Subject: Robot arm for our carrier vehicles

We rent guided vehicles to chip plants and want a six-axis collaborative robot arm for their decks. It moves wafer carriers between shelves and machines. Please include a wrist camera with its own light to read position markers, a fork for the carriers, and a wired hand controller with an emergency stop. We need 1,000 sets a year at no more than 16,000 euros each.

The arm must carry 12 kg, fork included, at 1300 mm from the shoulder axis to the last axis. A full carrier weighs 90 N. It has two side handles, 120 mm long and 310 mm apart between centres, each with an 8 mm hole in the middle of its underside. Its body is 280 mm wide. It must be put down within 0.5 mm, time after time. Base and shoulder should turn at 100 degrees a second or more, the other axes at 150. Base and tool each need at least one full turn, with no cable outside the arm to snag.

The vehicle supplies 48 V, 300 W on average and 1500 W for short peaks. Eight M10 bolts come up through the deck on a 174 mm circle, with two 8 mm dowels on the same circle. The foot, without its supply cable, must stay inside a 300 mm circle, and everything together under 45 kg. Other tools need an ISO 9409-1-50-4-M6 face and 1 A at 24 V.

People work in the same aisles, so ISO 10218-1 and ISO/TS 15066 apply. If power fails, the arm must hold its load, and a technician must be able to move any joint by hand. Protection is IP54.

These units travel from plant to plant and get knocked about. Our depot must be able to exchange a worn joint in half a shift.

# The design

**What the stretched arm asks of each joint**

The worst case is the arm held level. At the shoulder, 12 kg at 1300 mm gives 12 × 9.81 × 1.3 = 153 N m. I estimate 128 N m more from the links, so 281 N m in all. With the fork pointing outward, the carrier's centre lies 263.5 mm past the last axis, which raises the estimate to 305 N m.

Available torque is the lower of the gear's limit and motor torque × ratio × 0.7. For the shoulder's average, 3.36 × 120 × 0.7 = 282 N m, and the gear allows 281.

| Joint | Gravity load, N m (estimated) | Average / peak available, N m | Motor allows, deg/s |
|---|---|---|---|
| Base | none, its axis is vertical | 281 / 403 | 2500 / 121 × 6 = 124 |
| Shoulder | 281; 305 with the fork outward | 281 / 403 | 124 |
| Elbow | 124; 148 with the fork outward | 140 / 203 | 3100 / 101 × 6 = 184 |
| Three wrist joints | about 40, with the carrier level | 43 / 70 | 184 |

The speeds are set at 120 and 180 degrees a second. A crossed-roller bearing in each gear carries the tilting load.

**Choices at the limits**

| Question | Option | Result |
|---|---|---|
| Drive | Motors without gears | The shoulder needs 281 / 3.36 = 84 of its motors, at 1.38 kg each: out |
| | Planetary gears with 3 arcmin of play | 1.1 mm at 1300 mm, against 0.5 allowed: out |
| | Hollow strain-wave gears, frameless motors | Practically no play, and cables pass through: chosen |
| Joint sizes | One size | Large gears and motors add 10.6 kg to the wrist, so at least 124 N m at the shoulder: 405 in all, over its peak |
| | Six sizes | Six sets of casting dies and moulds: too dear |
| | Three sizes, used 2 + 1 + 3 times | Chosen |
| Brake | Friction brake opened by a magnet | The large joint's magnet must lift a 310 N clamp |
| | Catch and ratchet on a slipping disc | The magnet works against 3.5 N of springs: chosen |
| Arms | Welded tubes | Heat softens 6061-T6 and pulls the axes out of line |
| | Tubes bonded to turned ends in a jig | Chosen |

**One joint in three sizes**

Each joint is a drum with a short branch. From its output end it holds flange, gear, motor, brake, encoders, board and cap. The next link is centred by a spigot, clocked by a key pin and held by hexagon screws. These are turned from the side with an open spanner once a rubber band is rolled away. The depot can therefore remove a joint without opening its gear.

The drums are 151, 121 and 89 mm across, each just large enough for its gear and housing wall.

**Holding the load without power**

Springs lift a catch into a three-toothed ratchet on the motor shaft. The ratchet cannot slip, but the disc that carries the catch can. In the large joints it slips at 2 × 0.25 × 310 N × 0.030 m × 120 = 558 N m. That protects the gear, whose momentary limit is 892 N m. If friction falls to 0.15, 335 N m remain for the 305 needed, and at the elbow 2 × 0.15 × 170 × 0.030 × 100 = 153 for 148. Both margins are too thin for estimated loads, so the arm must be weighed and the linings' friction measured before release.

With power on, a small solenoid holds the catch down. Pressing its plunger under the cap frees the joint by hand.

**Light arms that stay parallel**

The upper arm is a 110 × 4 mm tube, the lower one 85 × 3 mm. At the shoulder's peak the 35 mm bonded lap sees 403,000 / (π × 51² × 35) = 1.4 MPa. The tubes are 0.2 mm short, so the jig sets length and angle, not the saw cut. A cast elbow turns the line from the large flange of the elbow joint to the slimmer forearm.

**Deck, fork and tool face**

A 25 mm plate takes the deck's bolts from below. The base stands on it with four M10 bolts from above and two pins, so an arm can leave the vehicle while the plate stays aligned.

The fork's tines are 310 mm apart, with 294 mm clear between them. Their sloped stops leave 121 mm for the 120 mm handles, and a coned pin enters each hole. Pins of 7 mm in these 8 mm holes would let the carrier shift (8 − 7) / 2 = 0.5 mm either way, all that is allowed, so they measure 7.8 mm. One is flattened to 2.5 mm, with its flats along the tine, so that the spacing of the holes may be 0.3 mm off. Before the tines' screws are tightened, a gauge in the seats of the pins sets these 310 mm apart. Each tine carries 45 N. Where its channel begins, this gives 45 × 213 = 9,600 N mm on about 430 mm³, or 22 MPa.

**Materials and processes at 1,000 sets**

| Pieces | Material | Process | What it asks of the shape |
|---|---|---|---|
| Joint housings, elbow, camera hood | A356 | Gravity die cast with a sand core, milled | Even walls, stock on faces |
| Base, camera shell | A356 | Gravity die cast on a steel core, milled | Room that opens one way |
| Flanges, bearing plates, arm ends, tool flange, end body | 6061-T6 | Turned, then milled | Round seats on one axis |
| Arm tubes | 6061-T6 | Sawn | Plain ends |
| Motor shafts | C45 | Turned, socket ground | Shoulder for the press fit |
| Brake discs, ratchets | C45 | Laser cut; ratchets hardened | Flat |
| Sliding plates | 42CrMo4 | Turned, milled, catch hardened | Catch left from a ring |
| Brake linings | Phenolic laminate | Laser cut | Flat, with tabs |
| Preload rings, levers | Stainless 304 | Laser cut, bent | Open bends |
| Caps and cap rings | PC-ABS | Injection moulded | Parting along the slanting edge |
| Bands | NBR | Compression moulded | Must stretch off the core |
| Fork frame, deck plate | 6061-T6 | Milled | Pockets open to one side |
| Hand controller | ABS | Injection moulded | Draft, even walls |

Gears, motors, bearings, seals, solenoids, camera and stop button are bought.

**Cables that turn with the joints**

Power, data and earth run from joint to joint through 21 mm tubes, and 13 mm ones in the wrist. At base, shoulder and last joint a loop round the axis shares the twist. The camera has its own screened cable, 2.5 m long, from wrist to base joint.

**Assembly and service**

Gear, shaft and rotor go into the housing as one cartridge. The flange follows, then the brake from the rear, then the board. Arms are bonded separately. The links are joined from the deck upward, cables are threaded and plugged, and caps and bands close the joints. The bands are closed rings, so they are slipped on loosely before their couplings are joined, and drawn into place last.

**Check against the brief**

- 12 kg at 1300 mm: to be tested on the bare tool face, where the estimate leaves no margin (281 against 281 N m). Lifting a carrier held outward at full stretch, shoulder and elbow exceed their average ratings but not their peaks, so such moves must be brief: the buyer's work cycle, still to be asked for, must keep the mean torques within 281 and 140 N m. The wrist's 40 of 43 N m is an estimate too. Standing still at full stretch is to be tested for the motors' heat: gear friction then helps to hold, so shoulder and elbow need at most 305 / 120 = 2.54 and 148 / 100 = 1.48 N m of their lasting 3.36 and 2. A gear's average rating counts only the time it turns.
- Carrier: its width, handles and holes are met; its 90 N are met short of full stretch, and to be tested there.
- 0.5 mm placing: to be tested. The 7.8 mm pins let the carrier shift (8 − 7.8) / 2 = 0.1 mm either way, which leaves 0.4 mm for the arm's own error.
- Speed: met with nobody near, 120 and 180 degrees a second against 100 and 150. Near people the contact tests may set it lower.
- Full turn at base and tool: met with the tool pointing down, 540 degrees in all. With the tool folded back beside the forearm, the camera would strike it first. At the very ends the camera cable reaches its estimated twist limit.
- No cable outside the arm: met; only the supply cable enters the base.
- 48 V: met, motors and brake magnets are made for it. 300 W average: to be tested. 1500 W peak: to be tested. At peak torque and full speed, shoulder and elbow together would ask (403 × 2.09 + 203 × 3.14) / 0.7 = 2,110 W, so the control box must limit the whole arm to 1,500 W.
- Deck bolts and dowels: met, eight M10 threads and two 8 mm holes on a 174 mm circle. The dowels sit halfway between bolts, an angle that the buyer has still to confirm. Foot: met, 227 mm over the plate's corners; the cable gland reaches 129 mm from the axis.
- Mass: open. The arm weighs about 38 kg and small parts may add a kilogram or two, so the control box in the vehicle may weigh 45 − 40 = 5 kg at most.
- Tool face: met, four M6 threads and a 6 mm pin hole on a 50 mm circle, round a 31.5 mm recess. Tool supply: met, 1.5 A at 24 V.
- Camera with light: both are drawn. That they read markers past the fork's bar and a held carrier isn't shown; the field of view must be worked out, then tested. Wired stop: missed, as it acts through the control box in the vehicle. That box has still to be designed, with a two-channel stop circuit that slows the arm on its motors and then drops the 48 V, and the circuit has to be tested.
- ISO 10218-1 and ISO/TS 15066: to be tested. Contact is sensed from motor current, which gear friction blurs. With shoulder and elbow at full speed the last axis, 1.3 and 0.664 m from them, moves at 2.09 × 1.3 + 3.14 × 0.664 = 4.8 m/s. The control box must therefore hold the arm to the speed that contact tests allow, and let it run faster only while a safety scanner on the vehicle finds nobody near. Whether the vehicles have one is still to be asked.
- Holding without power: missed as yet. The ratchet holds the load, but may turn a third of a turn first. That is 1 degree at the shoulder, or 23 mm at 1300 mm, and elbow and wrist add to it. The drive boards must short the motors as power fails, through contacts that close without it, so that the arm sinks slowly, also under a pressed plunger. Still to be worked out are the current that these contacts must bear and their room on the boards; the speed of sinking is to be tested.
- Moving by hand: to be tested for effort, which the shorted motors raise with speed. A cap must come off first, and a raised arm must be propped. Base and last joint must move less than half a turn, or they lose count of their turns.
- IP54: to be tested. The seam of the hand controller and that between base and plate first need seals, which aren't in the model yet.
- Knocks in transport: not shown. Slipping discs spare the gears, and screws have locking patches, but a transport pose must be set, and the arm shaken and dropped in it on test.
- Joint exchange in half a shift: to be tested. The camera cable must be drawn out of the joint, which is the slow part.
- 16,000 euros: not costed; quotes for bought parts and castings must settle it. Three joint sizes, cast housings and sawn tubes serve it.

**Not yet an arm to stand beside**

The model that follows has neither the contacts that short the motors nor the control box with its stop circuit and speed limit. Both hold up its release, for people's sake.

design.py (build123d, millimetres) builds the pieces and their assembly, and ends with product, the parts list, where each made piece names the folder of its shop programs. Its other words: bodies: what moves as one, the first standing still; joins: how the copies of a body hold; joints: a tree, each at 0 in the pose drawn; stops: copies that meet at the end of a range; couples: gears, screws, belts and cables; followers: pushed along until they touch; springs: their two ends; order: each copy with the way it comes from, and how far; show: about six seconds of the product at work; stands: false if it is held, hung or bolted down; mounted: what a wall, door or bench holds; beside: lies by the product; carries: the load of its use; yearly: how many are made in a year; spec: the ratings, loads, sizes and flows of such a product; drives: what moves each axis; tools: tool points with their payload; harnesses: wires and cables with their ends, holds and runs, cut to length. Part 1 of 4:

FILE: design.py
"""Six-axis collaborative arm, 12 kg at 1300 mm, with wrist camera, wafer-carrier fork, riser plate and hand controller."""
import math
from dataclasses import dataclass
from functools import cache

from build123d import *


# ---------------------------------------------------------------- axes and pose
SHOULDER_HEIGHT = 165.2
UPPER_ARM = 636.1
LOWER_ARM = 557.9
ELBOW_OFFSET = 129.7
TOOL_OFFSET = 113.2
A1, A2, A3, A5, A6 = -159, -30.5, 131.5, 90, 27
A4 = 90 - A2 - A3

# ---------------------------------------------------------------- fits and threads; all machine screws have a locking patch
PITCH = {2: 0.4, 3: 0.5, 4: 0.7, 5: 0.8, 6: 1, 8: 1.25, 10: 1.5}
CLEAR = {2: 2.4, 3: 3.4, 4: 4.5, 5: 5.5, 6: 6.6, 8: 9, 10: 11}
HEAD = {2: 3.8, 3: 5.5, 4: 7, 5: 8.5, 6: 10, 8: 13, 10: 16}  # ISO 4762
COUNTERBORE = {3: 6, 4: 7.5, 5: 9, 6: 11, 8: 14}
HEXAGON = {3: (5.5, 2), 5: (8, 3.5), 6: (10, 4)}  # ISO 4017: across flats, height
WASHER = {3: (3.2, 7, 0.5), 5: (5.3, 10, 1), 6: (6.4, 12, 1.6)}  # ISO 7089
CAPTIVE_WASHER = {3: (6, 0.6), 5: (9, 1), 6: (11, 1.6)}  # of the joints' coupling screws, ISO 10673 S: outside, thickness
SPOT_FACE = {d: outside + 1 for d, (outside, _) in CAPTIVE_WASHER.items()}  # these washers lie flush in the output flanges
SLIP = 0.05  # play of a pilot or a bonded seat, on the diameter
PILOT_PLAY = 0.1  # of a coupling's spigot and of the gear in its housing
GEAR_FIT = 0.01  # play of the bearing plate's spigot in the brim of the flexspline
BAND_GRIP = 0.3  # the arms' rubber bands are stretched on, and drawn so far into their seats
PRESS = 0.04  # interference, on the diameter
LEAD = 0.5  # lead-in chamfer
RUN_OUT = 3  # pitches drilled past a thread
DRILL_POINT = 140

# ---------------------------------------------------------------- brake and encoders, heights from the brake seat
SHEET = 1.5
BEND_R = 1.5
DISC_T, LINING_T, SPRING_PLATE_H = 2.5, 0.8, 1.4
BRAKE_RECESS = DISC_T + 2 * LINING_T + SPRING_PLATE_H
DISC_TOP = -SPRING_PLATE_H - LINING_T
LINING_TABS, LINING_TAB_D, LINING_PLAY = 3, 8, 0.2  # round notches in the housing keep the linings from turning
STROKE = 2.5
PLATE_Z, PLATE_RIM_Z, PLATE_TOP = -1.6, 2, 3.2  # hub and rim of the sliding plate, released
GUIDES = 4
GUIDE_D, GUIDE_STEM, GUIDE_HEAD, GUIDE_PLAY = 4.92, 4, 6, 0.08
CATCH_W, CATCH_TOP = 7, 6.4  # 0.7 under the ratchet when released, 1.8 in it when braked
ROOT_FILLET = 0.5  # of the catch and of the ratchet's teeth
PIN_PLAY, PIN_HEAD_T = 0.2, 0.8
RIVET_LAP, RIVET_H, RIVET_ROOM = 0.4, 0.5, 0.5  # the riveted end of a pin, and the relief for it in the housing
RATCHET_Z, RATCHET_T, RATCHET_TEETH, TOOTH_W, FLAT_PLAY = 7.1, 2, 3, 10, 0.2
LEVER_T, LEVER_TOP, LEVER_W, LEVER_PLAY = 1.5, 10.5, 6, 0.3
LEVER_ARCH = (-14, 5.3)  # the arms rise over the rim of the sliding plate
PIVOT_Z, PIVOT_D, PIVOT_STEM, PIVOT_HEAD, EAR_TOP = 5.5, 2.5, 2, 4, 9
LUG_W = 7
SOLENOID_Z, SOLENOID_L, SOLENOID_W, SOLENOID_AXIS, SOLENOID_H = 14, 24, 14, 5.5, 10.5
SOLENOID_WALL, SOLENOID_BLOCK, COIL_D, COIL_OHMS = 1.6, 4, 10, 48
PLUNGER_D, PUSH_ROD_D, POLE_Z = 5, 2, (22, 24.5)  # the pole is coned
SOLENOID_SCREWS, SOLENOID_THREAD, SOLENOID_WASHER = ((-4.5, 36), (4.5, 36)), 2.8, (2.2, 5, 0.3)
SOLENOID_SLOT = 1.2  # the solenoid is set in slots until the released catch clears the ratchet by 0.7
UPRIGHT_W, UPRIGHT_TOP = 15, 39.5
SPRING_D, SPRING_WIRE, SPRING_FREE, SPRING_COILS = 4.2, 0.3, 8.5, 6  # the four give 1.6 N braked, 3.5 N released
SPRING_POCKET = (4.5, 3.4)
SHAFT_END, HUB_TOP, RING_SEAT, RING_TOP, OUTPUT_RING_T = 13.4, 15, 13.3, 15.6, 1.6
PILLAR, PILLAR_AF, PILLAR_STUD, PILLAR_THREAD = 17, 5, 6, 9
PCB = 1.6


@dataclass(eq=False)
class Brake:
    """Brake and encoder parts, which grow with the neck of the motor shaft."""
    name: str
    neck: float
    neck_bore: float
    tube: float
    tube_bore: float
    clip_groove: float  # DIN 471
    clip_t: float
    tube_press: float  # interference of the centre tube in the flange
    flat_count: int  # on the neck, for the ratchet
    slot_w: float  # of the slots that lighten the sliding plate
    lugs: tuple  # count, first angle
    tracks: tuple  # of the motor's ring, as its reader asks: pole pairs, pole width, radii of the nonius and the master track
    sensor_r: float  # the output's angle sensor lies outside its ring magnet, where the radial field is strong and even

    def __post_init__(b):
        r = b.neck / 2
        b.flats = b.neck - 2
        b.hole_r, b.guide_r, b.catch_r = r + 1, r + 5.25, (r + 4, r + 8.5)
        b.catch_angle, b.tooth_angle = (math.degrees(2 * width / sum(b.catch_r)) for width in (CATCH_W, TOOTH_W))
        b.root_r, b.tip_r, b.relief_r, b.hub_r = r + 3.5, r + 8, r + 8.5, r + 9.5
        b.ring_bore_r, b.plate_r, b.disc_r, b.ring_r, b.lug_r = r + 10, r + 14, r + 15, r + 17, r + 21
        b.arm_y, b.pivot_x, b.solenoid_y = r + 10, -(r + 12), r + 17.5
        b.ear_y = b.arm_y + LEVER_T + LEVER_PLAY
        b.upright_y = b.solenoid_y + SOLENOID_AXIS
        b.tab_y = b.solenoid_y + 3
        b.output_ring_r, b.motor_ring_r = r - 1, (b.tracks[2] - 1.7, b.tracks[3] + 1.9)


ARM = Brake("Arm", neck=35, neck_bore=28, tube=25, tube_bore=21, clip_groove=33, clip_t=1.5, tube_press=0.07, flat_count=6, slot_w=16,
            lugs=(6, 0), tracks=(64, 1.28, 22.5, 26.1), sensor_r=18)
WRIST = Brake("Wrist", neck=24, neck_bore=18, tube=16, tube_bore=13, clip_groove=22.9, clip_t=1.2, tube_press=0.055, flat_count=4, slot_w=10,
              lugs=(3, 40), tracks=(32, 2, 16.4, 20.4), sensor_r=12)

# ---------------------------------------------------------------- joint modules: z toward the cap, x along the branch
SPIGOT = 3
BEARING_W, SEAL_W, SEAL_LEAD_IN = 7, 4, 2
WAVE_WASHER_W, END_FLOAT = 2.8, 0.3  # the wave washer lies flat after so much travel, half of what the ratchet has over the guide pins
WAVES, WAVE_SINK = 4, 0.15  # wave springs are drawn so far into both of their seats
JOURNAL_RELIEF = 0.1  # the rear bearing slides over the wave generator's shaft up to its seat
GEAR_PILOT, PLATE_SPIGOT_W, PLATE_PLAY = 1.5, 2, 0.4  # the bearing plate is centred by the gear, and is clear of the housing's bore
GEAR_CORD, GEAR_GROOVE = 1, (1.5, 0.75)  # an O-ring on each face of the gear keeps its grease in, squeezed by a quarter
KEY_OUT = 4  # an arm's key pin stands so far out of its flange, and as far in
CAP_WALL, CAP_NOTCH, CAP_FLOOR = 2.5, 7, 2.2
RING_WALL = 2.3
LIP_INSET, LIP_H = 2.7, 2.8
CORD, REBATE_INSET, REBATE_H = 1.5, 1.5, 2.2  # cap O-ring, squeezed by a fifth
RIDGE_H, RIDGE_L = 0.8, 1  # a joint band's bead snaps in behind this ridge on the housing
BAND_STRETCH, LIP_SQUEEZE = 0.8, 0.6  # the band is drawn as moulded: so far into its seat, and its greased lip so far into the flange
BAND_GAP, BAND_LIP = 0.7, (0.65, 1.1)  # over the flange; size of the lip's tip, and how far the lip leans inward at 45 degrees
SEALING_WASHER, WASHER_FITTED = (3, 5.7, 1), 0.8  # squeezed by a fifth
WASHER_SINK = (SEALING_WASHER[2] - WASHER_FITTED) / 2
LEAD_WINDOW, LEAD_Y = 8, -12  # way of the motor leads
NOTCH_W = 32  # cable notch of the drive board


@dataclass(eq=False)
class Coupling:
    """Two faces that a spigot centres, a key pin clocks and hexagon screws draw together."""
    name: str
    branch_r: float
    coupling: tuple  # count, thread, length, bolt circle radius
    coupling_thread: float
    key: float
    key_out: float  # a joint's key enters before its screws do
    pilot_r: float
    arm_flange: float


@dataclass(eq=False)
class Module(Coupling):
    brake: Brake
    barrel: tuple  # (radius, z) at the mouth, the crown and the top of the cap
    edge: tuple  # z of the housing's edge opposite the branch, at the side and over the branch
    cap_edge: tuple
    cap_chamfer: float
    cap_dish: tuple  # rim, ramp and depth of the sunk centre
    face: float  # z of the output face
    flange_t: float
    lip: float  # seat of the rubber band
    branch_x: float
    key_length: float
    pillars: tuple  # count, first angle, radius, length of the upper ones
    gear: tuple  # size, ratio, average, repeated peak and momentary torque
    gear_r: tuple  # flexspline, circular spline, bearing
    gear_w: tuple  # circular spline, bearing, flexspline brim, bearing plate
    gear_screws: tuple
    output_screws: tuple
    bearing: tuple  # bore, outside
    wave_washer: tuple  # sheet, squeeze, force as fitted: more than the gear's thrust at peak torque (252, 164 and 83 N)
    tube_seal_d: float
    gear_seals: tuple  # bores of the O-rings in the output flange and in the bearing plate, inside their screws
    spring_plate: tuple  # sheet, squeeze, force as fitted
    socket: float  # length of the wave generator's shaft in the motor shaft
    motor: tuple  # stator, air gap and rotor bore diameters, stack, end winding
    rating: tuple  # of the motor: N m and A without end, N m and A at the peak, rpm
    seat: float  # z of the brake seat
    room_r: float
    notch_x: float
    spread: float  # of the parts on the drive board
    speed: float

    def __post_init__(m):
        m.r, m.mouth, m.top = m.barrel[1][0], m.barrel[0][1], m.barrel[2][1]
        m.front_z = m.face + SPIGOT + 0.5
        m.web_z = m.front_z - m.wave_washer[0] - END_FLOAT
        m.spline_z = m.front_z + BEARING_W + 0.5
        m.race_z = m.spline_z + m.gear_w[0]
        m.brim_z = m.race_z + m.gear_w[1]
        m.plate_z = m.brim_z + m.gear_w[2]
        m.brim_r, m.spigot_z = m.gear_r[1] + 2, m.brim_z + 1.5
        m.shoulder = m.plate_z + m.gear_w[3]
        m.flange_seal_r, m.plate_seal_r = ((bore + GEAR_CORD) / 2 for bore in m.gear_seals)
        m.seal_z = m.shoulder - SEAL_W
        m.rear_z = m.seal_z - 0.5 - BEARING_W
        m.journal, m.seal_d = m.bearing[0] - JOURNAL_RELIEF, m.bearing[0] + 7
        m.socket_d = m.journal - PRESS
        m.stack_z = m.shoulder + 0.5 + m.motor[4]
        m.stack_top = m.stack_z + m.motor[3]
        m.partition = m.stack_top + m.motor[4] + 1
        m.lug_thread = m.seat - m.partition + 1.5
        m.winding_r = m.motor[0] / 2 - 2
        m.lead_z = m.stack_top + m.motor[4] / 2
        m.floor_x = m.motor[0] / 2 + 4.5
        m.gear_thread = m.race_z + m.gear_screws[2] - m.shoulder + 2
        m.output_head = m.race_z + 1.4 * m.output_screws[1] - m.output_screws[2]
        m.board_z = m.seat + PILLAR
        m.board_r = m.room_r - 0.5
        m.boss_z = m.board_z + PCB + m.pillars[3]
        m.band_r = m.gear_r[2] + 1.5


LARGE = Module(
    "Large", brake=ARM, barrel=((75, -80), (75.5, -20), (73.5, 99)), edge=(20, 60, 81), cap_edge=(42, 68.5, 85.5), cap_chamfer=9, cap_dish=(4.5, 3, 1.8),
    face=-100, flange_t=10, lip=3, branch_x=80, branch_r=74, pillars=(4, 45, 64.5, 60), speed=120,
    coupling=(10, 6, 20, 65), coupling_thread=18.5, key=5, key_out=9, key_length=16, pilot_r=58, arm_flange=9, seat=14, room_r=68.3, notch_x=50, spread=1.7,
    gear=(32, 120, 281, 459, 892), gear_r=(41, 55, 71), gear_w=(14, 25, 3, 7), gear_screws=(12, 5, 45, 66), output_screws=(12, 5, 30, 50), wave_washer=(1, 1.2, 310),
    bearing=(45, 58), tube_seal_d=35, gear_seals=(87, 120), spring_plate=(0.8, 1.9, 310), socket=24, motor=(100, 70, 52, 30, 6), rating=(3.36, 16, 4.8, 23, 2500))
MEDIUM = Module(
    "Medium", brake=ARM, barrel=((59.3, -63.5), (60.5, -10), (59, 79)), edge=(2, 37, 62.5), cap_edge=(20, 44, 66.5), cap_chamfer=7.5, cap_dish=(5.5, 2.5, 1.6),
    face=-81, flange_t=9, lip=2.5, branch_x=65, branch_r=58.5, pillars=(4, 45, 50, 45), speed=180,
    coupling=(8, 5, 20, 50), coupling_thread=14, key=4, key_out=10, key_length=16, pilot_r=44, arm_flange=9, seat=9, room_r=53.8, notch_x=41, spread=1.35,
    gear=(25, 100, 140, 204, 369), gear_r=(32, 42.5, 55), gear_w=(10, 21, 3, 5.5), gear_screws=(12, 4, 40, 51), output_screws=(12, 4, 25, 38.5), wave_washer=(0.8, 0.8, 215),
    bearing=(35, 47), tube_seal_d=32, gear_seals=(67, 92), spring_plate=(0.6, 2.5, 170), socket=16, motor=(85, 58, 42, 20, 5), rating=(2, 12, 2.9, 18, 3100))
SMALL = Module(
    "Small", brake=WRIST, barrel=((43.9, -46), (44.5, -5), (43.3, 60)), edge=(-2, 26, 46), cap_edge=(12, 32, 49), cap_chamfer=6, cap_dish=(2.5, 2, 0.8),
    face=-58, flange_t=5, lip=2, branch_x=48, branch_r=43, pillars=(3, 60, 34.3, 22), speed=180,
    coupling=(8, 3, 12, 37), coupling_thread=10, key=3, key_out=6, key_length=10, pilot_r=32, arm_flange=5, seat=13, room_r=38.2, notch_x=27, spread=1,
    gear=(17, 100, 51, 70, 143), gear_r=(22.2, 30, 40), gear_w=(6.5, 17.5, 2.5, 4), gear_screws=(8, 3, 30, 37), output_screws=(8, 3, 20, 27), wave_washer=(0.5, 0.8, 120),
    bearing=(25, 37), tube_seal_d=22, gear_seals=(46, 66), spring_plate=(0.4, 1.8, 70), socket=11, motor=(60, 43, 31, 12.5, 4), rating=(0.625, 5, 1, 8, 3100))
ELBOW_COUPLING = Coupling("Elbow", SMALL.branch_r, coupling=(8, 5, 20, 36), coupling_thread=13.5, key=4, key_out=KEY_OUT, pilot_r=30, arm_flange=9)
GEAR_EFFICIENCY = 0.7
# The coupling screws of J1 to J3 stand at these steps of the gear screws' pitch on both sides of the key: with the joint at zero,
# all their heads lift into the housing between the gear screws' heads, and the joint seats on its pilot before a thread is started
COUPLING_STEPS = {LARGE: (1, 2, 3, 4, 5), MEDIUM: (1, 2, 4, 5)}
THREAD_ENTRY = 2.8  # counterbores in the elbow take the 2.5 that J3's lifted screws still stand out

# Sockets of the drive boards (x, y, turn): power and data on the tube side, the same on the branch side, motor, brake
SOCKETS = {"J1": (-26, -13, 90), "J2": (-15, 13.5, 90), "J3": (21, 18.5, 90), "J4": (14.5, -5.5, 90), "J5": (20.5, -19, 90), "J6": (-13, 28.5, 0)}
ARM_SOCKETS = SOCKETS | {"J3": (20, 17.5, 90), "J4": (17, -2.5, 90), "J5": (17, -21.5, 90)}  # J1 to J3 have larger plugs, whose pins stay outside the motor's ring
PEG_D, PEG_X = 3, 2.3  # pegs of the Mega-Fit headers
PEG_PITCH = {LARGE: {"J1": 16, "J3": 16, "J5": 21.7}, MEDIUM: {"J5": 21.7}, SMALL: {}}
# The tie anchor bridges the board from pillar to pillar, and has two T-shaped fingers that the cables are tied to
ANCHOR_T, ANCHOR_W, ANCHOR_Y, ANCHOR_SPACER, ANCHOR_STUD = 2, 6, 9.5, (3.2, 6, 3), 12
FINGER_Y, FINGER_W, FINGER_NECK, FINGER_TIE, FINGER_H = 2.5, 7, 4, (4.5, 7.5), 10
# Its stud takes the ring terminals of the earth wires that come and go, and bonds the housing through the two pillars
EARTH_AT, EARTH_PAD_D, EARTH_STUD_L, TERMINAL_T = (11, ANCHOR_Y), 11, 8, 0.8

# ---------------------------------------------------------------- riser plate and base
RISER_AF, RISER_T = 210, 25
DECK_HOLES, DECK_THREAD, DECK_PIN = (8, 10, 87), 16, (8, 10)  # count, screw, radius: it is bolted and dowelled from under the deck
BASE_R, BASE_RIM = 101.5, 14
BASE_H = SHOULDER_HEIGHT + LARGE.face
BASE_WALL, BASE_FLANGE = 8, 12
BASE_BOLT_R, BASE_BOLT, BASE_WASHER = 87, (10, 35), (10.5, 20, 2)
BASE_POCKET_R, BASE_POCKET_AT = 27.5, 103
BASE_BLEND, BASE_ROUND = 3, 1.5  # in the corners, and on the edges, of boss and pockets
BASE_PIN_R, BASE_PIN = 93, (6, 14)
GLAND_Z, GLAND_BOSS_R, GLAND_X, GLAND_THREAD, GLAND_H = 37, 23, 100, (20, 1.5), 30
MAIN_CABLE_D = 12
BASE_EARTH_AT, BASE_EARTH_SCREW, EARTH_WASHER = (-64, 0), (6, 12), (6.4, 11, 0.7)  # under the top flange
DECK_EXITS = ((100, -95), (83, -128))  # where the two cables go down into the vehicle

# ---------------------------------------------------------------- links
UPPER_TUBE, LOWER_TUBE = (110, 4), (85, 3)  # outside, wall
ROOT_L, HEAD_L, LOWER_ROOT_L, LOWER_END_L = 124, 125, 40, 27
ROOT_BAND_R, ROOT_WAIST_R, HEAD_BAND_R, HEAD_WAIST_R = 68.3, 58.5, 56.6, 55.4
ROOT_LAP, END_LAP, TUBE_PLAY = 35, 25, 0.3  # the ends are bonded into the tubes with epoxy, which the drives' peaks load with 1.4 MPa at most
TUBE_GAP = 0.2  # at the far shoulder, so that the jig and not the sawn tube sets an arm's length and angles
TIE_BAR_D, TIE_BAR_L, TIE_BAR_Z = 3, LOWER_TUBE[0] - 2 * LOWER_TUBE[1] - TUBE_PLAY, LOWER_ROOT_L + 7  # the tube shuts it in; the cables are tied to it
NECK_WALL, BAND_SEAT, BAND_T = 5, 2.5, 1.2
ELBOW_Z, ELBOW_X = ELBOW_OFFSET + MEDIUM.face, 66
ELBOW_FULLNESS = 2.5
ELBOW_WALL, ELBOW_FLANGES = 4.6, (12, 11.5)
UPPER_TUBE_L = UPPER_ARM - LARGE.branch_x - MEDIUM.branch_x - ROOT_L - HEAD_L - TUBE_GAP
LOWER_TUBE_L = LOWER_ARM - ELBOW_X - SMALL.branch_x - LOWER_ROOT_L - LOWER_END_L - TUBE_GAP

# ---------------------------------------------------------------- end module: z up from the tool face, x toward the camera
END_H = TOOL_OFFSET + SMALL.face
TOOL_SPIGOT, TOOL_RECESS, TOOL_BOLT_R, TOOL_PIN = (63, 6.5), (31.5, 6), 25, 6  # ISO 9409-1-50-4-M6
TOOL_THREAD, TOOL_R, TOOL_T = 8.5, 42, 13
TOOL_SCREWS, TOOL_HEAD_Z = (8, 3, 10, 36.5), 9.5
TOOL_PILOT, DOWEL, TOOL_DOWEL_ANGLE = (3, 2.5), (3, 6), 31
LIGHT_H, LIGHT_SEAT_R, LAMPS, LAMP_WINDOW = 5.5, 40.5, 8, 10
LIGHT_SQUEEZE = 0.8  # the soft indicator ring is its own gasket
IO_PILLARS, IO_BOARD_R = (3, 210, 21, 5), 30.5
IO_SINK = 1.5  # the pillars stand in spot faces, which brings the lamps under the board level with their windows
TIE_PILLAR = (22, 5)
PORT_ANGLES, PORT_Z, PORT_SEAT_R = (-90, -135), 43, 42.4
FREE_ANGLE, FREE_Z, FREE_SEAT_R = 60, 35, 42.1
BUTTON_THREAD, PORT_THREAD, BUTTON_L = (12, 0.75), (10, 0.75), 12
BUTTON_SPOT, PORT_SPOT = 16, 14
CAMERA_X, CAMERA_SEAM, CAMERA_FOOT, CAMERA_WALL = 74, 14, -50, 3
# z, near x, far x, half width
HOOD = ((14, 45, 103, 36), (26, 45, 103, 36), (38, 45.5, 102.5, 35.5), (48, 47, 100, 33.5), (56, 51, 94.5, 29), (61, 56, 88.5, 22.5), (63.3, 62, 82, 14), (64, 67, 77, 6.5))
SHELL = ((-50, 47, 101, 32), (-18, 45.9, 102.1, 34.5), HOOD[0])
BOW_R = 180  # the broad sides are slightly bowed
STRIP_X, STRIP_W = 72, 22
CAMERA_BUTTONS = ((-37, 29.5, 90), (-34.6, 48, 70), (0, 65, 0))  # y, z, lean from upright: point, gripper, vision
NECK_X, NECK_W, NECK_Z, NECK_FLOOR = 38.5, 38, (20, 53), 6
# The hood is screwed on from inside the end body; each screw (y, z, slant) leans toward an open end of it
NECK_SCREWS, NECK_GRIP = ((-9.3, 31.5, -20), (9.3, 31.5, -20), (0, 45.5, 20)), 6.5
NECK_WAY, NECK_DOWELS, NECK_GROOVE = (13, 33.5), ((-8.5, 42), (8.5, 42)), (14.25, 2, 1.2)
SHELL_RELIEF = (56, 8, 0.5)  # shallow step on the side of the tool, which runs out at the foot: up to x, up to z, depth
SEAM_REBATE, SEAM_GASKET_T = (2, 1), 1.5
CAMERA_PILLARS, CAMERA_PILLAR_L = (26, 40), 55
EXTENDER, EXTENDER_HOLES, EXTENDER_PILLAR = (44, 28), ((-18, -10), (-18, 10), (18.5, 0)), 5
IMAGER, IMAGER_SCREWS, LENS = (29, 24), ((-9, -9), (-9, 9), (10, 0)), (22, 33)
BRACKET_WAY, BRACKET_WAY_Y = (14, 8), 21
IO_SOCKETS = {"J1": (-10.5, 19, 0), "J2": (14, 9, 90), "J3": (6.5, -20.5, 0), "J4": (-10, -20.5, 0), "J5": (11, 21.5, 0), "J6": (22, 1.5, 90)}
EXTENDER_SOCKETS = {"J1": (-7, 9.7, 0), "J2": (10, -0.75, 270), "J3": (3.5, -9.7, 0), "J4": (12, -9.7, 0), "J5": (12, 9.7, 0), "J6": (3.75, 9.7, 0), "J7": (-10.5, 0, 90)}
TOOL_NETS = (["TOOL_24V", "DI0", "DI1", "DI2", "DO0", "DO1", "DO2", "GND"], ["TOOL_24V", "DI3", "DO3", "AI", "GND"])
CAMERA_NETS, USB_NETS = ["+5V", "GND", "KEY1", "KEY2", "KEY3", "LIGHT"], ["+5V", "USB_DM", "USB_DP", "GND"]
HOST_NETS = ["HOST_5V", "HOST_DM", "HOST_DP", "HOST_GND", "HOST_SCREEN"]
LIGHT_NETS = ["+5V", "LED_RETURN"]  # on three-way plugs with one way empty, so that this lead and the buttons' two-way ones can't be swapped
WINDOW_T, WINDOW_LIP, WINDOW_INSET = 2.5, 4, 3.2
WINDOW_SEAT = WINDOW_INSET - 0.8 * CORD
# The shell's mouth has a lead-in for the greased O-ring (ISO 3601-2), and a step of the window pushes the ring on past it
MOUTH_L, MOUTH_ANGLE, MOUTH_PLAY = 1.2, 20, 0.2
# The lens looks through a glass of its own in a black tube, which passes through window and light board and keeps the lamps' light off it
BAFFLE_D, BAFFLE_BORE, BAFFLE_L, BAFFLE_COLLAR, BAFFLE_STOP = 25, 23, 12, (27, 1), (21, 1)
LENS_GLASS, GLASS_SINK, BOND_PLAY = (23, 1.1), 0.3, 0.1

# ---------------------------------------------------------------- fork
FORK_W, POCKET_R = 80, 7
BRIDGE_L, BRIDGE_T, BRIDGE_SWELL = 206, 16, (60, 6)
CHEEK_H, CHEEK_T, CHEEK_POCKET = 97, 13, (60, 34, 6)
BAR_L, BAR_T, BAR_NOTCH, BAR_CORNER = 366, 15, (120, -20), 5
TINE_Y, TINE_L, TINE_W, TINE_H, TINE_TIP = 155, 380, 16, 20, 2
STOP_X, STOP, STOP_SLOPE = (195, 332), (14, 16, 10), (3.5, 7)
STOP_BACK = 6  # from a stop's screw to its square end
CARRIER_PIN = (7.8, 4, 4, 6)  # diameter and height of the cone, and of its stem
CARRIER_PIN_FLAT = 2.5  # one pin is flattened to this across the tine: the carrier's holes may then be 0.3 off their spacing
FORK_SCREW_X, TINE_SCREW_SINK = 25, 9
TINE_KEY, TINE_KEY_Y, KEYWAY = (8, 32, 7), 163, (4, 3.3)  # DIN 6885 B; depths in the bar and in the tine
# Pockets in the undersides (x, y, length along x and along y), and their floor
BRIDGE_POCKETS, BAR_POCKETS, POCKET_FLOOR = ((0, -58, 70, 60), (0, 58, 70, 60)), ((10, 0, 50, 174), (0, -121, 68, 34), (0, 121, 68, 34)), 3.5
TINE_CHANNELS, TINE_CHANNEL = ((50, 187), (203, 256), (271, 324)), (11, 16)

# ---------------------------------------------------------------- hand controller
STICK_AT, STICK_TURN = (236, 50), 54
STICK_L, STICK_W, STICK_H, STICK_SEAM, STICK_R = 148, 50, 25, 9, 20
STICK_WALL, STICK_BOSSES, STICK_BOARD_Z = 2, ((-14, -15), (-14, 15), (58, -13), (58, 13)), 16.4
STICK_FOOT, STICK_FOOT_SINK, STICK_FEET = (8, 1.5), 0.5, [(x, y) for x in (-60, 46) for y in (-12, 12)]
ESTOP_X, PEDESTAL = -48, (19.5, 17, 7)  # radii at its foot and its top, height
PANEL_X, PANEL = 21, (92, 38, 0.7)  # the keys stand in a sunk panel
KEYS, KEY = [(x, y) for x in (0, 22, 44) for y in (-9, 9)], (14, 11)
STICK_CABLE_D = 5.5
STICK_NETS = ["+5V", "GND", "RS485_A", "RS485_B", "STOP1_A", "STOP1_B", "STOP2_A", "STOP2_B"]


# ================================================================ shared sketches and features
def ring_of(count, radius, first=None):
    """Points on a bolt circle; unless told otherwise they straddle the x axis."""
    first = 180 / count if first is None else first
    return [polar(radius, first + k * 360 / count) for k in range(count)]


def section(corners):
    """Half section of a round piece from (r, z) or (r, z, chamfer); (r, z, "arc") is a point on an arc between its neighbours."""
    points = []
    for before, here, after in zip(corners[-1:] + corners[:-1], corners, corners[1:] + corners[:1]):
        p = Vector(here[:2])
        if len(here) == 3 and here[2] != "arc":
            points += [(p + (Vector(q[:2]) - p).normalized() * here[2], False) for q in (before, after)]
        else:
            points.append((p, len(here) == 3))
    with BuildSketch(Plane.XZ) as sketch:
        with BuildLine():
            for (a, a_on_arc), (b, b_on_arc), (c, _) in zip(points, points[1:] + points[:1], points[2:] + points[:2]):
                if b_on_arc:
                    ThreePointArc(a, b, c)
                elif not a_on_arc:
                    Line(a, b)
        make_face()
    return sketch.sketch


def annulus(r0, r1, z0, z1):
    return section([(r0, z0), (r1, z0), (r1, z1), (r0, z1)])


def point_of(d):
    return d / 2 / math.tan(math.radians(DRILL_POINT / 2))


@cache
def stepped_hole(d, depth, pilot, pilot_depth):
    """A hole downward from z = 0 whose drilled pilot goes on deeper."""
    with BuildPart() as hole:
        revolve(section([(0, 0), (d / 2, 0), (d / 2, -depth), (pilot / 2, -depth), (pilot / 2, -pilot_depth), (0, -pilot_depth - point_of(pilot))]))
    return hole.part


def tapped(d, depth):
    return stepped_hole(d, depth, d - PITCH[d], depth + RUN_OUT * PITCH[d])


def reamed(d, depth):
    return stepped_hole(d, depth, d - 0.2, depth + 1)


def facing_down(z):
    return Plane((0, 0, z), x_dir=(1, 0, 0), z_dir=(0, 0, -1))


def facing_x(x):
    """A branch face: its x axis points to the key."""
    return Plane((x, 0, 0), x_dir=(0, 0, 1), z_dir=(1, 0, 0))


def facing_out(angle, r, z):
    return Plane((*polar(r, angle), z), x_dir=(0, 0, 1), z_dir=(*polar(1, angle), 0))


def coupling_angles(m):
    if m in COUPLING_STEPS:
        return [side * step * 360 / m.gear_screws[0] for side in (1, -1) for step in COUPLING_STEPS[m]]
    return [(k + 0.5) * 360 / m.coupling[0] for k in range(m.coupling[0])]


def coupling_points(m):
    return [polar(m.coupling[3], angle) for angle in coupling_angles(m)]


@cache
def coupling_socket(m):
    """What is cut out of the tapped side of a coupling: pilot bore, threads and key hole."""
    _, d, _, radius = m.coupling
    with BuildPart() as holes:
        revolve(section([(0, 0), (m.pilot_r + LEAD, 0), (m.pilot_r, -LEAD), (m.pilot_r, -SPIGOT - LEAD), (0, -SPIGOT - LEAD)]))
        with Locations(coupling_points(m)):
            add(tapped(d, m.coupling_thread))
        with Locations((radius, 0)):
            add(stepped_hole(m.key + 0.03, m.key_out + 0.5, m.key - 0.2, m.key_out + 4))
    return holes.part


def wave_spring(inner, outer, low, high, t):
    """A closed wave spring as it lies between two seats."""
    middle, rise = (low + high - t) / 2, (high - low - t) / 2 + WAVE_SINK
    angles = [k * 30 / WAVES for k in range(12 * WAVES)]
    rims = [Edge.make_spline([(*polar(r, a), middle + polar(rise, WAVES * a)[0]) for a in angles], periodic=True, parameters=[*angles, 360]) for r in (inner, outer)]
    with BuildPart() as spring:
        add(Solid.extrude(Face.make_surface_from_curves(*rims), (0, 0, t)))
    return spring.part


def circle_through(points):
    arc = Edge.make_three_point_arc(*points)
    return arc.arc_center.X, arc.arc_center.Y, arc.radius


# ================================================================ joint module: skin
@cache
def barrel_arc(m):
    return circle_through(m.barrel)


def barrel_r(m, z):
    r, z0, radius = barrel_arc(m)
    return r + math.sqrt(radius ** 2 - (z - z0) ** 2)


def barrel_side(m, inset, z0, z1):
    middle = (z0 + z1) / 2
    return [(barrel_r(m, z0) - inset, z0), (barrel_r(m, middle) - inset, middle, "arc"), (barrel_r(m, z1) - inset, z1)]


def barrel(m, inset=0):
    return section([(0, m.mouth), *barrel_side(m, inset, m.mouth, m.top), (0, m.top)])


def below(m, heights, lift=0):
    """Side view of all that lies under a slanting edge."""
    x, z, radius = circle_through(tuple(zip((-m.r, 0, m.r), heights)))
    with BuildSketch(Plane.XZ) as sketch:
        with BuildLine():
            arc = ThreePointArc(*[(u, z + lift + math.sqrt(radius ** 2 - (u - x) ** 2)) for u in (-1.2 * m.r, 0, 1.2 * m.r)])
            Polyline(arc @ 1, (1.2 * m.r, m.face), (-1.2 * m.r, m.face), arc @ 0)
        make_face()
    return sketch.sketch


@cache
def branch_blend(m):
    """The short branch, which flows from its round face into the barrel all the way round."""
    def on_barrel(rho, s, c):
        return math.sqrt((barrel_r(m, rho * c) - 0.08) ** 2 - (rho * s) ** 2)

    def point(angle, t):
        s, c, rho = math.sin(angle), math.cos(angle), m.branch_r
        leg = (m.branch_x - on_barrel(rho, s, c)) * (0.6 + 0.7 * s * s)
        spread = 1 / (1 / leg + abs(s) / (0.85 * (barrel_r(m, rho * c) - 0.08 - rho * abs(s))))
        foot = on_barrel(rho + spread, s, c)
        corner = foot + spread * (on_barrel(rho + spread - 0.01, s, c) - foot) / 0.01
        rho += spread * t * t
        return (1 - t) ** 2 * m.branch_x + 2 * t * (1 - t) * corner + t * t * foot, rho * s, rho * c

    def hoop(points):
        return Wire([Edge.make_spline(points, periodic=True, parameters=list(range(len(points) + 1)))])

    angles = [math.radians(180 + a) for a in range(0, 360, 6)]
    hoops = [hoop([point(a, k / 4) for a in angles]) for k in range(5)]
    root = hoop([(-5, m.branch_r / 2 * math.sin(a), m.branch_r / 2 * math.cos(a)) for a in angles])
    return Solid(Shell([Face(hoops[0]), *Shell.make_loft(hoops).faces(), *Shell.make_loft([hoops[-1], root], True).faces(), Face(root)]))


@cache
def housing_lip(m):
    with BuildPart() as lip:
        revolve(barrel(m, LIP_INSET))
        extrude(below(m, m.cap_edge, LIP_H), m.r + 5, both=True, mode=Mode.INTERSECT)
    return lip.part


@cache
def housing_skin(m):
    with BuildPart() as skin:
        revolve(barrel(m))
        add(branch_blend(m))
        extrude(below(m, m.edge), m.r + 5, both=True, mode=Mode.INTERSECT)
        add(housing_lip(m))
    return skin.part


@cache
def housing_room(m):
    """The cored room for brake and board, and the cable way from it into the branch."""
    with BuildPart() as room:
        with BuildSketch(facing_x(0)):
            Circle(m.pilot_r - 1)
        extrude(amount=m.branch_x + 5)
        revolve(annulus(0, m.gear_r[2] + 3.5, m.face, m.shoulder + m.gear_thread + 4.5), mode=Mode.SUBTRACT)
        with Locations((m.floor_x, 0, m.seat + 1)):
            Box(2 * m.r, 2 * m.r, 2 * m.r, align=(Align.MAX, Align.CENTER, Align.MAX), mode=Mode.SUBTRACT)
        if m is LARGE:  # pockets thin the wall round the stator, and leave ribs under the pillars
            with BuildSketch(Plane.XY.offset(m.seat + 2)):
                for angle in (90, 180, 270):
                    SlotArc(Edge.make_circle((m.floor_x + m.room_r - 0.5) / 2, start_angle=angle - 31, end_angle=angle + 31), m.room_r - m.floor_x - 0.5)
            extrude(amount=m.shoulder + m.gear_thread + 2.5 - m.seat)
        revolve(annulus(0, m.room_r, m.seat + 1, m.top))
    return room.part


def housing_bores(m):
    """(radius, z) of each step, from the mouth: gear, stator, end winding, shaft."""
    return [(m.gear_r[2] + PILOT_PLAY / 2, m.shoulder), ((m.motor[0] + SLIP) / 2, m.stack_top), (m.winding_r + 1, m.partition), (m.brake.hole_r + 1, m.seat - BRAKE_RECESS)]


def housing_bore_section(m):
    z, recess, seat = m.mouth - m.lip, m.brake.disc_r + LINING_PLAY, m.room_r - 0.2
    corners = [(0, z), (housing_bores(m)[0][0] + LEAD, z)]
    z += LEAD
    for r, floor in housing_bores(m):
        corners += [(r, z), (r, floor)]
        z = floor
    relief = [(r, z - RIVET_ROOM), (m.brake.relief_r, z - RIVET_ROOM), (m.brake.relief_r, z)]
    return section([*corners[:-1], *relief, (recess, z), (recess, m.seat), (seat, m.seat), (seat, m.seat + 2), (0, m.seat + 2)])


def pillar_points(m):
    count, first, radius, _ = m.pillars
    return ring_of(count, radius, first)


def lug_points(b):
    return ring_of(b.lugs[0], b.lug_r, b.lugs[1])


def lining_tabs(b):
    return ring_of(LINING_TABS, b.disc_r - 1.5, b.lugs[1] + 180 / b.lugs[0])


@cache
def make_housing(m):
    end = m.mouth - m.lip
    with BuildPart() as housing:
        add(housing_skin(m))
        revolve(annulus(0, m.band_r, end, m.mouth))
        revolve(annulus(0, m.band_r + RIDGE_H, end, end + RIDGE_L))
        add(housing_room(m), mode=Mode.SUBTRACT)
        revolve(housing_bore_section(m), mode=Mode.SUBTRACT)
        with Locations(facing_down(m.shoulder)), Locations(ring_of(m.gear_screws[0], m.gear_screws[3])):
            add(tapped(m.gear_screws[1], m.gear_thread), mode=Mode.SUBTRACT)
        for points, depth in ((pillar_points(m), PILLAR_THREAD), (lug_points(m.brake), m.lug_thread)):
            with Locations((0, 0, m.seat)), Locations(points):
                add(tapped(3, depth), mode=Mode.SUBTRACT)
        with BuildSketch(Plane.XY.offset(m.seat)):
            with Locations(lining_tabs(m.brake)):
                Circle(LINING_TAB_D / 2)
        extrude(amount=-BRAKE_RECESS, mode=Mode.SUBTRACT)
        with BuildSketch(Plane.YZ.offset(m.floor_x)):
            with Locations((LEAD_Y, m.lead_z)):
                Circle(LEAD_WINDOW / 2)
        extrude(amount=-13, mode=Mode.SUBTRACT)
        with Locations(facing_x(m.branch_x)):
            add(coupling_socket(m), mode=Mode.SUBTRACT)
    return housing.part


def ring_cone(m, inset=0):
    low, high = m.edge[0] - 1, m.cap_edge[2] + 1
    return section([(0, low), (barrel_r(m, low) - inset, low), (barrel_r(m, high) - inset, high), (0, high)])


@cache
def make_cap_ring(m):
    with BuildPart() as ring:
        revolve(ring_cone(m))
        revolve(ring_cone(m, RING_WALL), mode=Mode.SUBTRACT)
        extrude(below(m, m.cap_edge), m.r + 5, both=True, mode=Mode.INTERSECT)
        extrude(below(m, m.edge), m.r + 5, both=True, mode=Mode.SUBTRACT)
    return ring.part


@cache
def cap_body(m, wall=0):
    """The cap as a solid, or with a wall the room inside it, before its slanting edge is cut."""
    top, c = m.top - wall, m.cap_chamfer - 0.6 * wall
    r = barrel_r(m, top - c) - wall
    floor, (rim, ramp, sink) = m.boss_z + (0 if wall else CAP_FLOOR), m.cap_dish
    with BuildPart() as body:
        revolve(section([(0, m.edge[0]), *barrel_side(m, wall, m.edge[0], top - c), (r - 0.36 * c, top - 0.36 * c, "arc"), (r - c, top),
                         (r - c - rim, top), (r - c - rim - ramp, top - sink), (0, top - sink)]))
        with BuildSketch(Plane.XY.offset(floor)):
            with PolarLocations(m.pillars[2] + 10, m.pillars[0], m.pillars[1]):
                SlotCenterToCenter(20, CAP_NOTCH + 1.4 * wall)
        extrude(amount=10, taper=-3, mode=Mode.SUBTRACT)
    return body.part


@cache
def cap_room(m):
    with BuildPart() as room:
        revolve(barrel(m, REBATE_INSET))
        extrude(below(m, m.cap_edge, REBATE_H), m.r + 5, both=True, mode=Mode.INTERSECT)
        add(cap_body(m, CAP_WALL))
        with BuildSketch(Plane.XY.offset(m.boss_z)):
            with Locations(pillar_points(m)):
                Circle(CLEAR[3] / 2)
        extrude(amount=CAP_FLOOR)
    return room.part


@cache
def make_cap(m):
    with BuildPart() as cap:
        add(cap_body(m))
        extrude(below(m, m.cap_edge), m.r + 5, both=True, mode=Mode.SUBTRACT)
        add(cap_room(m), mode=Mode.SUBTRACT)
    return cap.part


def cap_edge_z(m, angle):
    """Height of the cap's slanting edge under the O-ring."""
    x, z0, radius = circle_through(tuple(zip((-m.r, 0, m.r), m.cap_edge)))
    z = m.cap_edge[1]
    for _ in range(3):
        z = z0 + math.sqrt(radius ** 2 - (polar(seal_r(m, z), angle)[0] - x) ** 2)
    return z


def seal_r(m, z):
    return barrel_r(m, z) - (LIP_INSET + REBATE_INSET) / 2


@cache
def make_cap_seal(m):
    """The O-ring as it lies along the slanting edge of the cap."""
    heights = {angle: cap_edge_z(m, angle) + REBATE_H / 2 for angle in range(0, 360, 15)}
    points = [(*polar(seal_r(m, z), angle), z) for angle, z in heights.items()]
    path = Edge.make_spline(points, periodic=True)
    cords = [Wire.make_circle(CORD / 2, Plane(path @ (k / 24), x_dir=(path % (k / 24)).cross(Vector(0, 0, 1)), z_dir=path % (k / 24))) for k in range(24)]
    with BuildPart() as seal:
        add(Solid(Shell([face for k in range(0, 24, 3) for face in Shell.make_loft((cords + cords)[k:k + 4]).faces()])))
    return seal.part


def joint_band_bore(m):
    """From the top: the bead, the step for the housing's ridge, and the relief over the lip down to its tip."""
    bead, ridge, flange = m.band_r - BAND_STRETCH, m.mouth - m.lip + RIDGE_L, m.face + m.flange_t
    wall, tip, z, (size, lean) = bead + RIDGE_H, m.band_r - 0.4, flange - LIP_SQUEEZE, BAND_LIP
    return [(bead, m.mouth), (bead, ridge), (wall, ridge), (wall, flange + 3), (tip + lean, z + size + lean), (tip, z + size), (tip, z)]


def joint_band_section(m):
    bore, rise = joint_band_bore(m), LIP_SQUEEZE + BAND_GAP
    r, z = bore[-1][0] + BAND_LIP[0], bore[-1][1]
    return section([*bore, (r, z), (r + rise, z + rise), (m.branch_r + 0.2, z + rise), (m.barrel[0][0], m.mouth, 0.3)])


@cache
def make_joint_band(m):
    with BuildPart() as band:
        revolve(joint_band_section(m))
    return band.part


# ================================================================ joint module: drive line
def flange_section(m):
    seat, bore, spline, inner = m.bearing[1] / 2, (m.brake.tube - 1) / 2, m.gear_r[1], m.face + m.flange_t
    spigot, rim = m.pilot_r - PILOT_PLAY / 2, m.spline_z + GEAR_PILOT
    return section([(bore, m.face - SPIGOT), (spigot, m.face - SPIGOT, LEAD), (spigot, m.face), (m.branch_r, m.face, LEAD), (m.branch_r, inner, LEAD),
                    (spline + GEAR_PILOT, inner), (spline + GEAR_PILOT, rim), (spline, rim, 0.3), (spline, m.spline_z), (seat, m.spline_z, LEAD),
                    (seat, m.web_z), (bore, m.web_z, 0.3)])


def gear_groove(r, z):
    """Section of an O-ring's groove, from z upward."""
    width, depth = GEAR_GROOVE
    return annulus(r - width / 2, r + width / 2, z, z + depth)


@cache
def make_output_flange(m):
    _, d, _, radius = m.coupling
    with BuildPart() as flange:
        revolve(flange_section(m))
        revolve(gear_groove(m.flange_seal_r, m.spline_z - GEAR_GROOVE[1]), mode=Mode.SUBTRACT)
        with Locations((0, 0, m.face + m.flange_t)), Locations(coupling_points(m)):
            CounterBoreHole(CLEAR[d] / 2, SPOT_FACE[d] / 2, CAPTIVE_WASHER[d][1])
        with Locations(facing_down(m.face)), Locations((radius, 0)):
            add(reamed(m.key - 0.02, m.key_length - m.key_out), mode=Mode.SUBTRACT)
        count, d, _, radius = m.output_screws
        with Locations(facing_down(m.face - SPIGOT)), Locations(ring_of(count, radius, 0)):
            CounterBoreHole(CLEAR[d] / 2, COUNTERBORE[d] / 2, m.output_head - m.face + SPIGOT)
    return flange.part


def plate_relief(m):
    """Radii of the recess between hub and spigot, in which the flexspline's diaphragm flexes."""
    return m.bearing[1] / 2 + 2.5, m.brim_r - PLATE_SPIGOT_W


def bearing_plate_section(m):
    seat, hub, spigot, r = m.bearing[1] / 2, plate_relief(m)[0], m.brim_r - GEAR_FIT / 2, m.gear_r[2] - PLATE_PLAY / 2
    return section([(seat, m.rear_z, LEAD), (hub, m.rear_z, LEAD), (hub, m.spigot_z), (spigot, m.spigot_z, 0.3), (spigot, m.plate_z), (r, m.plate_z, 0.3),
                    (r, m.shoulder, LEAD), (m.seal_d / 2, m.shoulder, LEAD), (m.seal_d / 2, m.rear_z + BEARING_W), (seat, m.rear_z + BEARING_W)])


def gear_holes(m):
    with Locations((0, 0, m.plate_z)), Locations(ring_of(m.gear_screws[0], m.gear_screws[3])):
        Hole(CLEAR[m.gear_screws[1]] / 2)


@cache
def make_bearing_plate(m):
    with BuildPart() as plate:
        revolve(bearing_plate_section(m))
        revolve(annulus(*plate_relief(m), m.spigot_z, m.plate_z), mode=Mode.SUBTRACT)
        revolve(gear_groove(m.plate_seal_r, m.plate_z), mode=Mode.SUBTRACT)
        gear_holes(m)
    return plate.part


def centre_tube_section(m):
    """A 15 degree taper at the rear opens the lip of the tube seal."""
    b, start, end = m.brake, m.face - SPIGOT, m.board_z + PCB + 1
    r, ring_z = b.tube / 2, m.seat + RING_TOP - OUTPUT_RING_T
    front, rear = r - 0.5 + b.tube_press / 2, r - 0.5 - SLIP / 2
    return section([(b.tube_bore / 2, start, 0.4), (front, start, 0.3), (front, m.web_z), (r, m.web_z), (r, ring_z - SEAL_LEAD_IN), (rear, ring_z),
                    (rear, end, 0.3), (b.tube_bore / 2, end, 0.4)])


@cache
def make_centre_tube(m):
    with BuildPart() as tube:
        revolve(centre_tube_section(m))
    return tube.part


def motor_shaft_section(m, stock=0):
    """Pressed on the wave generator up to a shoulder; stock is left in that socket for grinding."""
    b, start, end = m.brake, m.shoulder + 1, m.seat + SHAFT_END
    socket, seat, floor = m.socket_d / 2 - stock, (m.motor[2] - SLIP) / 2, m.shoulder + m.socket
    return section([(socket, start, LEAD), (seat + 2, start, LEAD), (seat + 2, m.stack_z - 1), (seat, m.stack_z - 1), (seat, m.stack_top + 3, LEAD),
                    (b.neck / 2, m.stack_top + 3), (b.neck / 2, end, LEAD), (b.neck_bore / 2, end, 0.3), (b.neck_bore / 2, floor + SEAL_W),
                    (m.tube_seal_d / 2, floor + SEAL_W), (m.tube_seal_d / 2, floor, 0.3), (socket, floor)])

@cache
def make_motor_shaft(m):
    b, clip_z = m.brake, m.seat + RATCHET_Z + RATCHET_T
    with BuildPart() as shaft:
        revolve(motor_shaft_section(m))
        revolve(annulus(b.clip_groove / 2, b.neck, clip_z, clip_z + b.clip_t + 0.1), mode=Mode.SUBTRACT)
        with BuildSketch(Plane.XY.offset(m.seat + RATCHET_Z)):  # flats drive the ratchet
            with PolarLocations((b.flats - FLAT_PLAY) / 2, b.flat_count):
                Rectangle(2, b.neck / 2, align=(Align.MIN, Align.CENTER))
        extrude(amount=SHAFT_END, mode=Mode.SUBTRACT)
    return shaft.part


def raceway(m, play):
    r, z = m.gear_r[1] + 1.5 + play, (m.race_z + m.brim_z) / 2
    v = m.gear_r[2] / 18
    return [(r, m.race_z), (r, z - v), (r + v, z), (r, z + v), (r, m.brim_z - 0.5)]


@cache
def make_circular_spline(m):
    with BuildPart() as spline:
        revolve(section([(m.gear_r[0] + 0.05, m.spline_z), (m.gear_r[1], m.spline_z, LEAD), (m.gear_r[1], m.race_z), (m.gear_r[0] + 0.05, m.race_z)]))
        with Locations((0, 0, m.race_z)), Locations(ring_of(m.output_screws[0], m.output_screws[3], 0)):
            Hole(CLEAR[m.output_screws[1]] / 2)
    return spline.part


@cache
def make_roller_inner_ring(m):
    count, d, _, radius = m.output_screws
    with BuildPart() as ring:
        revolve(section([(m.gear_r[0] + 1, m.race_z), *raceway(m, 0), (m.gear_r[0] + 1, m.brim_z - 0.5)]))
        with Locations(facing_down(m.race_z)), Locations(ring_of(count, radius, 0)):
            Hole(d / 2, 2 * d)
    return ring.part


@cache
def make_roller_outer_ring(m):
    race = raceway(m, 0.04)
    with BuildPart() as ring:
        revolve(section([*race[:-1], (race[0][0], m.brim_z), (m.gear_r[2], m.brim_z), (m.gear_r[2], m.race_z, LEAD)]))
        gear_holes(m)
    return ring.part


@cache
def make_flexspline(m):
    r, wall, brim, diaphragm = m.gear_r[0], 0.6, m.brim_r, m.brim_z + 0.5
    with BuildPart() as spline:
        revolve(section([(r - wall, m.spline_z + 0.5), (r, m.spline_z + 0.5), (r, diaphragm), (brim, diaphragm), (brim, m.brim_z), (m.gear_r[2], m.brim_z),
                         (m.gear_r[2], m.plate_z), (brim, m.plate_z), (brim, diaphragm + wall), (r - wall, diaphragm + wall)]))
        gear_holes(m)
    return spline.part


@cache
def make_wave_generator(m):
    r, cam, z, end = m.bearing[0] / 2, m.gear_r[0] - 0.65, m.front_z + BEARING_W, m.shoulder + m.socket
    bore = r - (4.5 if m is LARGE else 3)
    with BuildPart() as shaft:
        revolve(section([(bore, m.front_z), (r, m.front_z, LEAD), (r, z), (r + 1.5, z), (r + 1.5, z + 1.5), (cam, z + 1.5), (cam, m.race_z), (r + 1.5, m.race_z),
                         (r + 1.5, m.rear_z), (r, m.rear_z), (r, m.rear_z + BEARING_W), (m.journal / 2, m.seal_z), (m.journal / 2, end, LEAD), (bore, end)]))
    return shaft.part


def ball_track(r):
    return [(r, BEARING_W / 2 - 1.5), (r - 0.7, BEARING_W / 2, "arc"), (r, BEARING_W / 2 + 1.5)]


@cache
def make_bearing_inner(m):
    r = m.bearing[0] / 2
    with BuildPart() as ring:
        revolve(section([(r, 0, 0.3), (r + 1.9, 0), *ball_track(r + 1.9), (r + 1.9, BEARING_W), (r, BEARING_W, 0.3)]))
    return ring.part


@cache
def make_bearing_outer(m):
    r, seal = m.bearing[1] / 2, m.bearing[0] / 2 + 1.93
    with BuildPart() as ring:
        revolve(section([(seal, 0.3), (r - 1.9, 0.3), (r - 1.9, 0), (r, 0, 0.3), (r, BEARING_W, 0.3), (r - 1.9, BEARING_W),
                         (r - 1.9, BEARING_W - 0.3), (seal, BEARING_W - 0.3), *ball_track(seal)[::-1]]))
    return ring.part


@cache
def make_wave_washer(m):
    outer = m.bearing[1] / 2 - 0.4
    return wave_spring(outer - WAVE_WASHER_W, outer, m.web_z, m.front_z, m.wave_washer[0])


@cache
def make_lip_seal(shaft, bore):
    a, b = shaft / 2, bore / 2
    with BuildPart() as seal:
        revolve(section([(a, 0.6), (a + 0.9, 0.3), (a + 1.4, SEAL_W - 1), (b - 1, SEAL_W - 1), (b - 1, 0), (b, 0), (b, SEAL_W, 0.4), (a + 0.6, SEAL_W), (a, 1.4)]))
    return seal.part


def make_shaft_seal(m):
    return make_lip_seal(m.journal, m.seal_d)


def make_tube_seal(m):
    return make_lip_seal(m.brake.tube, m.tube_seal_d)


@cache
def make_gear_seal(r):
    with BuildPart() as seal:
        Torus(r, GEAR_CORD / 2)
    return seal.part


@cache
def make_stator(m):
    outside, gap, _, _, winding = m.motor
    low, high, inner = m.stack_z - winding, m.stack_top + winding, gap / 2 + 1.3
    with BuildPart() as stator:
        revolve(section([(inner, low, 1.2), (m.winding_r, low, 1.2), (m.winding_r, high, 1.2), (inner, high, 1.2)]))
        with BuildSketch(Plane.XY.offset(low)):  # gaps between the coils
            with PolarLocations(outside / 2, 12):
                Rectangle(outside - gap, 1)
        extrude(amount=high - low, mode=Mode.SUBTRACT)
        revolve(annulus(gap / 2, outside / 2, m.stack_z, m.stack_top))
    return stator.part


@cache
def make_rotor(m):
    r = m.motor[1] / 2 - 0.6
    with BuildPart() as rotor:
        with BuildSketch(Plane.XY.offset(m.stack_z - 1)):
            Circle(r)
            Circle(m.motor[2] / 2, mode=Mode.SUBTRACT)
            with PolarLocations(r, 10):  # gaps between the magnets
                Rectangle(5, 1, mode=Mode.SUBTRACT)
        extrude(amount=m.motor[3] + 2)
    return rotor.part


# ================================================================ joint module: brake, encoders and board
def guide_points(b):
    return ring_of(GUIDES, b.guide_r)


def spring_points(b):
    return ring_of(GUIDES, b.guide_r, 90 / GUIDES)


@cache
def make_brake_disc(b):
    with BuildPart() as disc:
        with BuildSketch(Plane.XY.offset(DISC_TOP - DISC_T)):
            Circle(b.disc_r)
            Circle(b.hole_r, mode=Mode.SUBTRACT)
            with Locations(guide_points(b)):
                Circle(GUIDE_STEM / 2, mode=Mode.SUBTRACT)
        extrude(amount=DISC_T)
    return disc.part


@cache
def make_brake_lining(b):
    with BuildPart() as lining:
        with BuildSketch():
            Circle(b.disc_r)
            with Locations(lining_tabs(b)):
                Circle(LINING_TAB_D / 2 - LINING_PLAY)
            Circle(b.ring_bore_r, mode=Mode.SUBTRACT)
        extrude(amount=LINING_T)
    return lining.part


@cache
def make_spring_plate(m):
    """Wave spring that clamps the disc between its linings. At a friction of 0.25 the joints slip at 560, 255 and 85 N m:
    over their load at 0.15, and under the gears' momentary torque at 0.35."""
    return wave_spring(m.brake.ring_bore_r + 0.25, m.brake.disc_r - 0.25, -SPRING_PLATE_H, 0, m.spring_plate[0])


def bent_strip(points, t, radius):
    """Section, across x, of sheet bent along the middle line through points (y, z)."""
    with BuildSketch(Plane.YZ) as sketch:
        with BuildLine():
            FilletPolyline(points, radius=radius + t / 2)
        trace(line_width=t)
    return sketch.sketch


def preload_ring_outline(b):
    with BuildSketch() as sketch:
        Circle(b.ring_r)
        with PolarLocations(b.lug_r - 3, *b.lugs):
            SlotCenterToCenter(6, LUG_W)
        with Locations(lug_points(b)):
            Circle(CLEAR[3] / 2, mode=Mode.SUBTRACT)
        Circle(b.ring_bore_r, mode=Mode.SUBTRACT)
    return sketch.sketch


@cache
def make_preload_ring(b):
    ear, upright, z = b.ear_y + SHEET / 2, b.upright_y + SHEET / 2, SHEET / 2
    with BuildPart() as ring:
        extrude(preload_ring_outline(b), SHEET)
        ears = bent_strip([(-ear, EAR_TOP), (-ear, z), (ear, z), (ear, EAR_TOP)], SHEET, BEND_R)
        extrude(Pos(b.pivot_x - 0.5) * ears, LEVER_W / 2, both=True)
        extrude(bent_strip([(b.ring_r - 2, z), (upright, z), (upright, UPRIGHT_TOP)], SHEET, BEND_R), UPRIGHT_W / 2, both=True)
        Hole(b.ring_bore_r)
        with BuildSketch(Plane.XZ):
            with Locations((b.pivot_x, PIVOT_Z)):
                Circle((PIVOT_D + PIN_PLAY) / 2)
            with Locations(SOLENOID_SCREWS):
                SlotCenterToCenter(SOLENOID_SLOT, CLEAR[2], rotation=90)
        extrude(amount=b.upright_y + SHEET, both=True, mode=Mode.SUBTRACT)
    return ring.part


def sliding_plate_section(b, ring=False):
    """ring: as turned, with the ring of which the mill leaves only the catch."""
    inner, outer = b.catch_r
    catch = [(outer, PLATE_TOP), (outer, CATCH_TOP), (inner, CATCH_TOP), (inner, PLATE_TOP)] if ring else []
    return section([(b.hole_r, PLATE_Z), (b.hub_r, PLATE_Z), (b.hub_r, PLATE_RIM_Z), (b.plate_r, PLATE_RIM_Z), (b.plate_r, PLATE_TOP), *catch, (b.hole_r, PLATE_TOP)])


# Halfway from each guide to the next spring, but not under the catch
PLATE_SLOTS = [(k + 7 / 8) * 360 / GUIDES for k in range(GUIDES - 1)]


@cache
def make_sliding_plate(b):
    """Its thick hub slides closely on the guide pins, so that the catch cannot tip out of the ratchet. The hardened catch is one with it:
    a blow of 10 kN, as from a ratchet at full speed, bends its root with 630 MPa."""
    with BuildPart() as plate:
        revolve(sliding_plate_section(b))
        revolve(Rot(Z=-b.catch_angle / 2) * annulus(*b.catch_r, PLATE_TOP, CATCH_TOP), revolution_arc=b.catch_angle)
        fillet(plate.edges().filter_by(GeomType.LINE).filter_by_position(Axis.Z, PLATE_TOP - 0.1, PLATE_TOP + 0.1), ROOT_FILLET)
        with BuildSketch(Plane.XY.offset(PLATE_Z)):
            with Locations([Rot(Z=angle) for angle in PLATE_SLOTS]):
                Rectangle(b.plate_r, b.slot_w, align=(Align.MIN, Align.CENTER))
        extrude(amount=PLATE_RIM_Z - PLATE_Z, mode=Mode.SUBTRACT)
        with Locations(guide_points(b)):
            Hole((GUIDE_D + GUIDE_PLAY) / 2)
        with BuildSketch(Plane.XY.offset(PLATE_Z)):
            with Locations(spring_points(b)):
                Circle(SPRING_POCKET[0] / 2)
        extrude(amount=SPRING_POCKET[1], mode=Mode.SUBTRACT)
    return plate.part
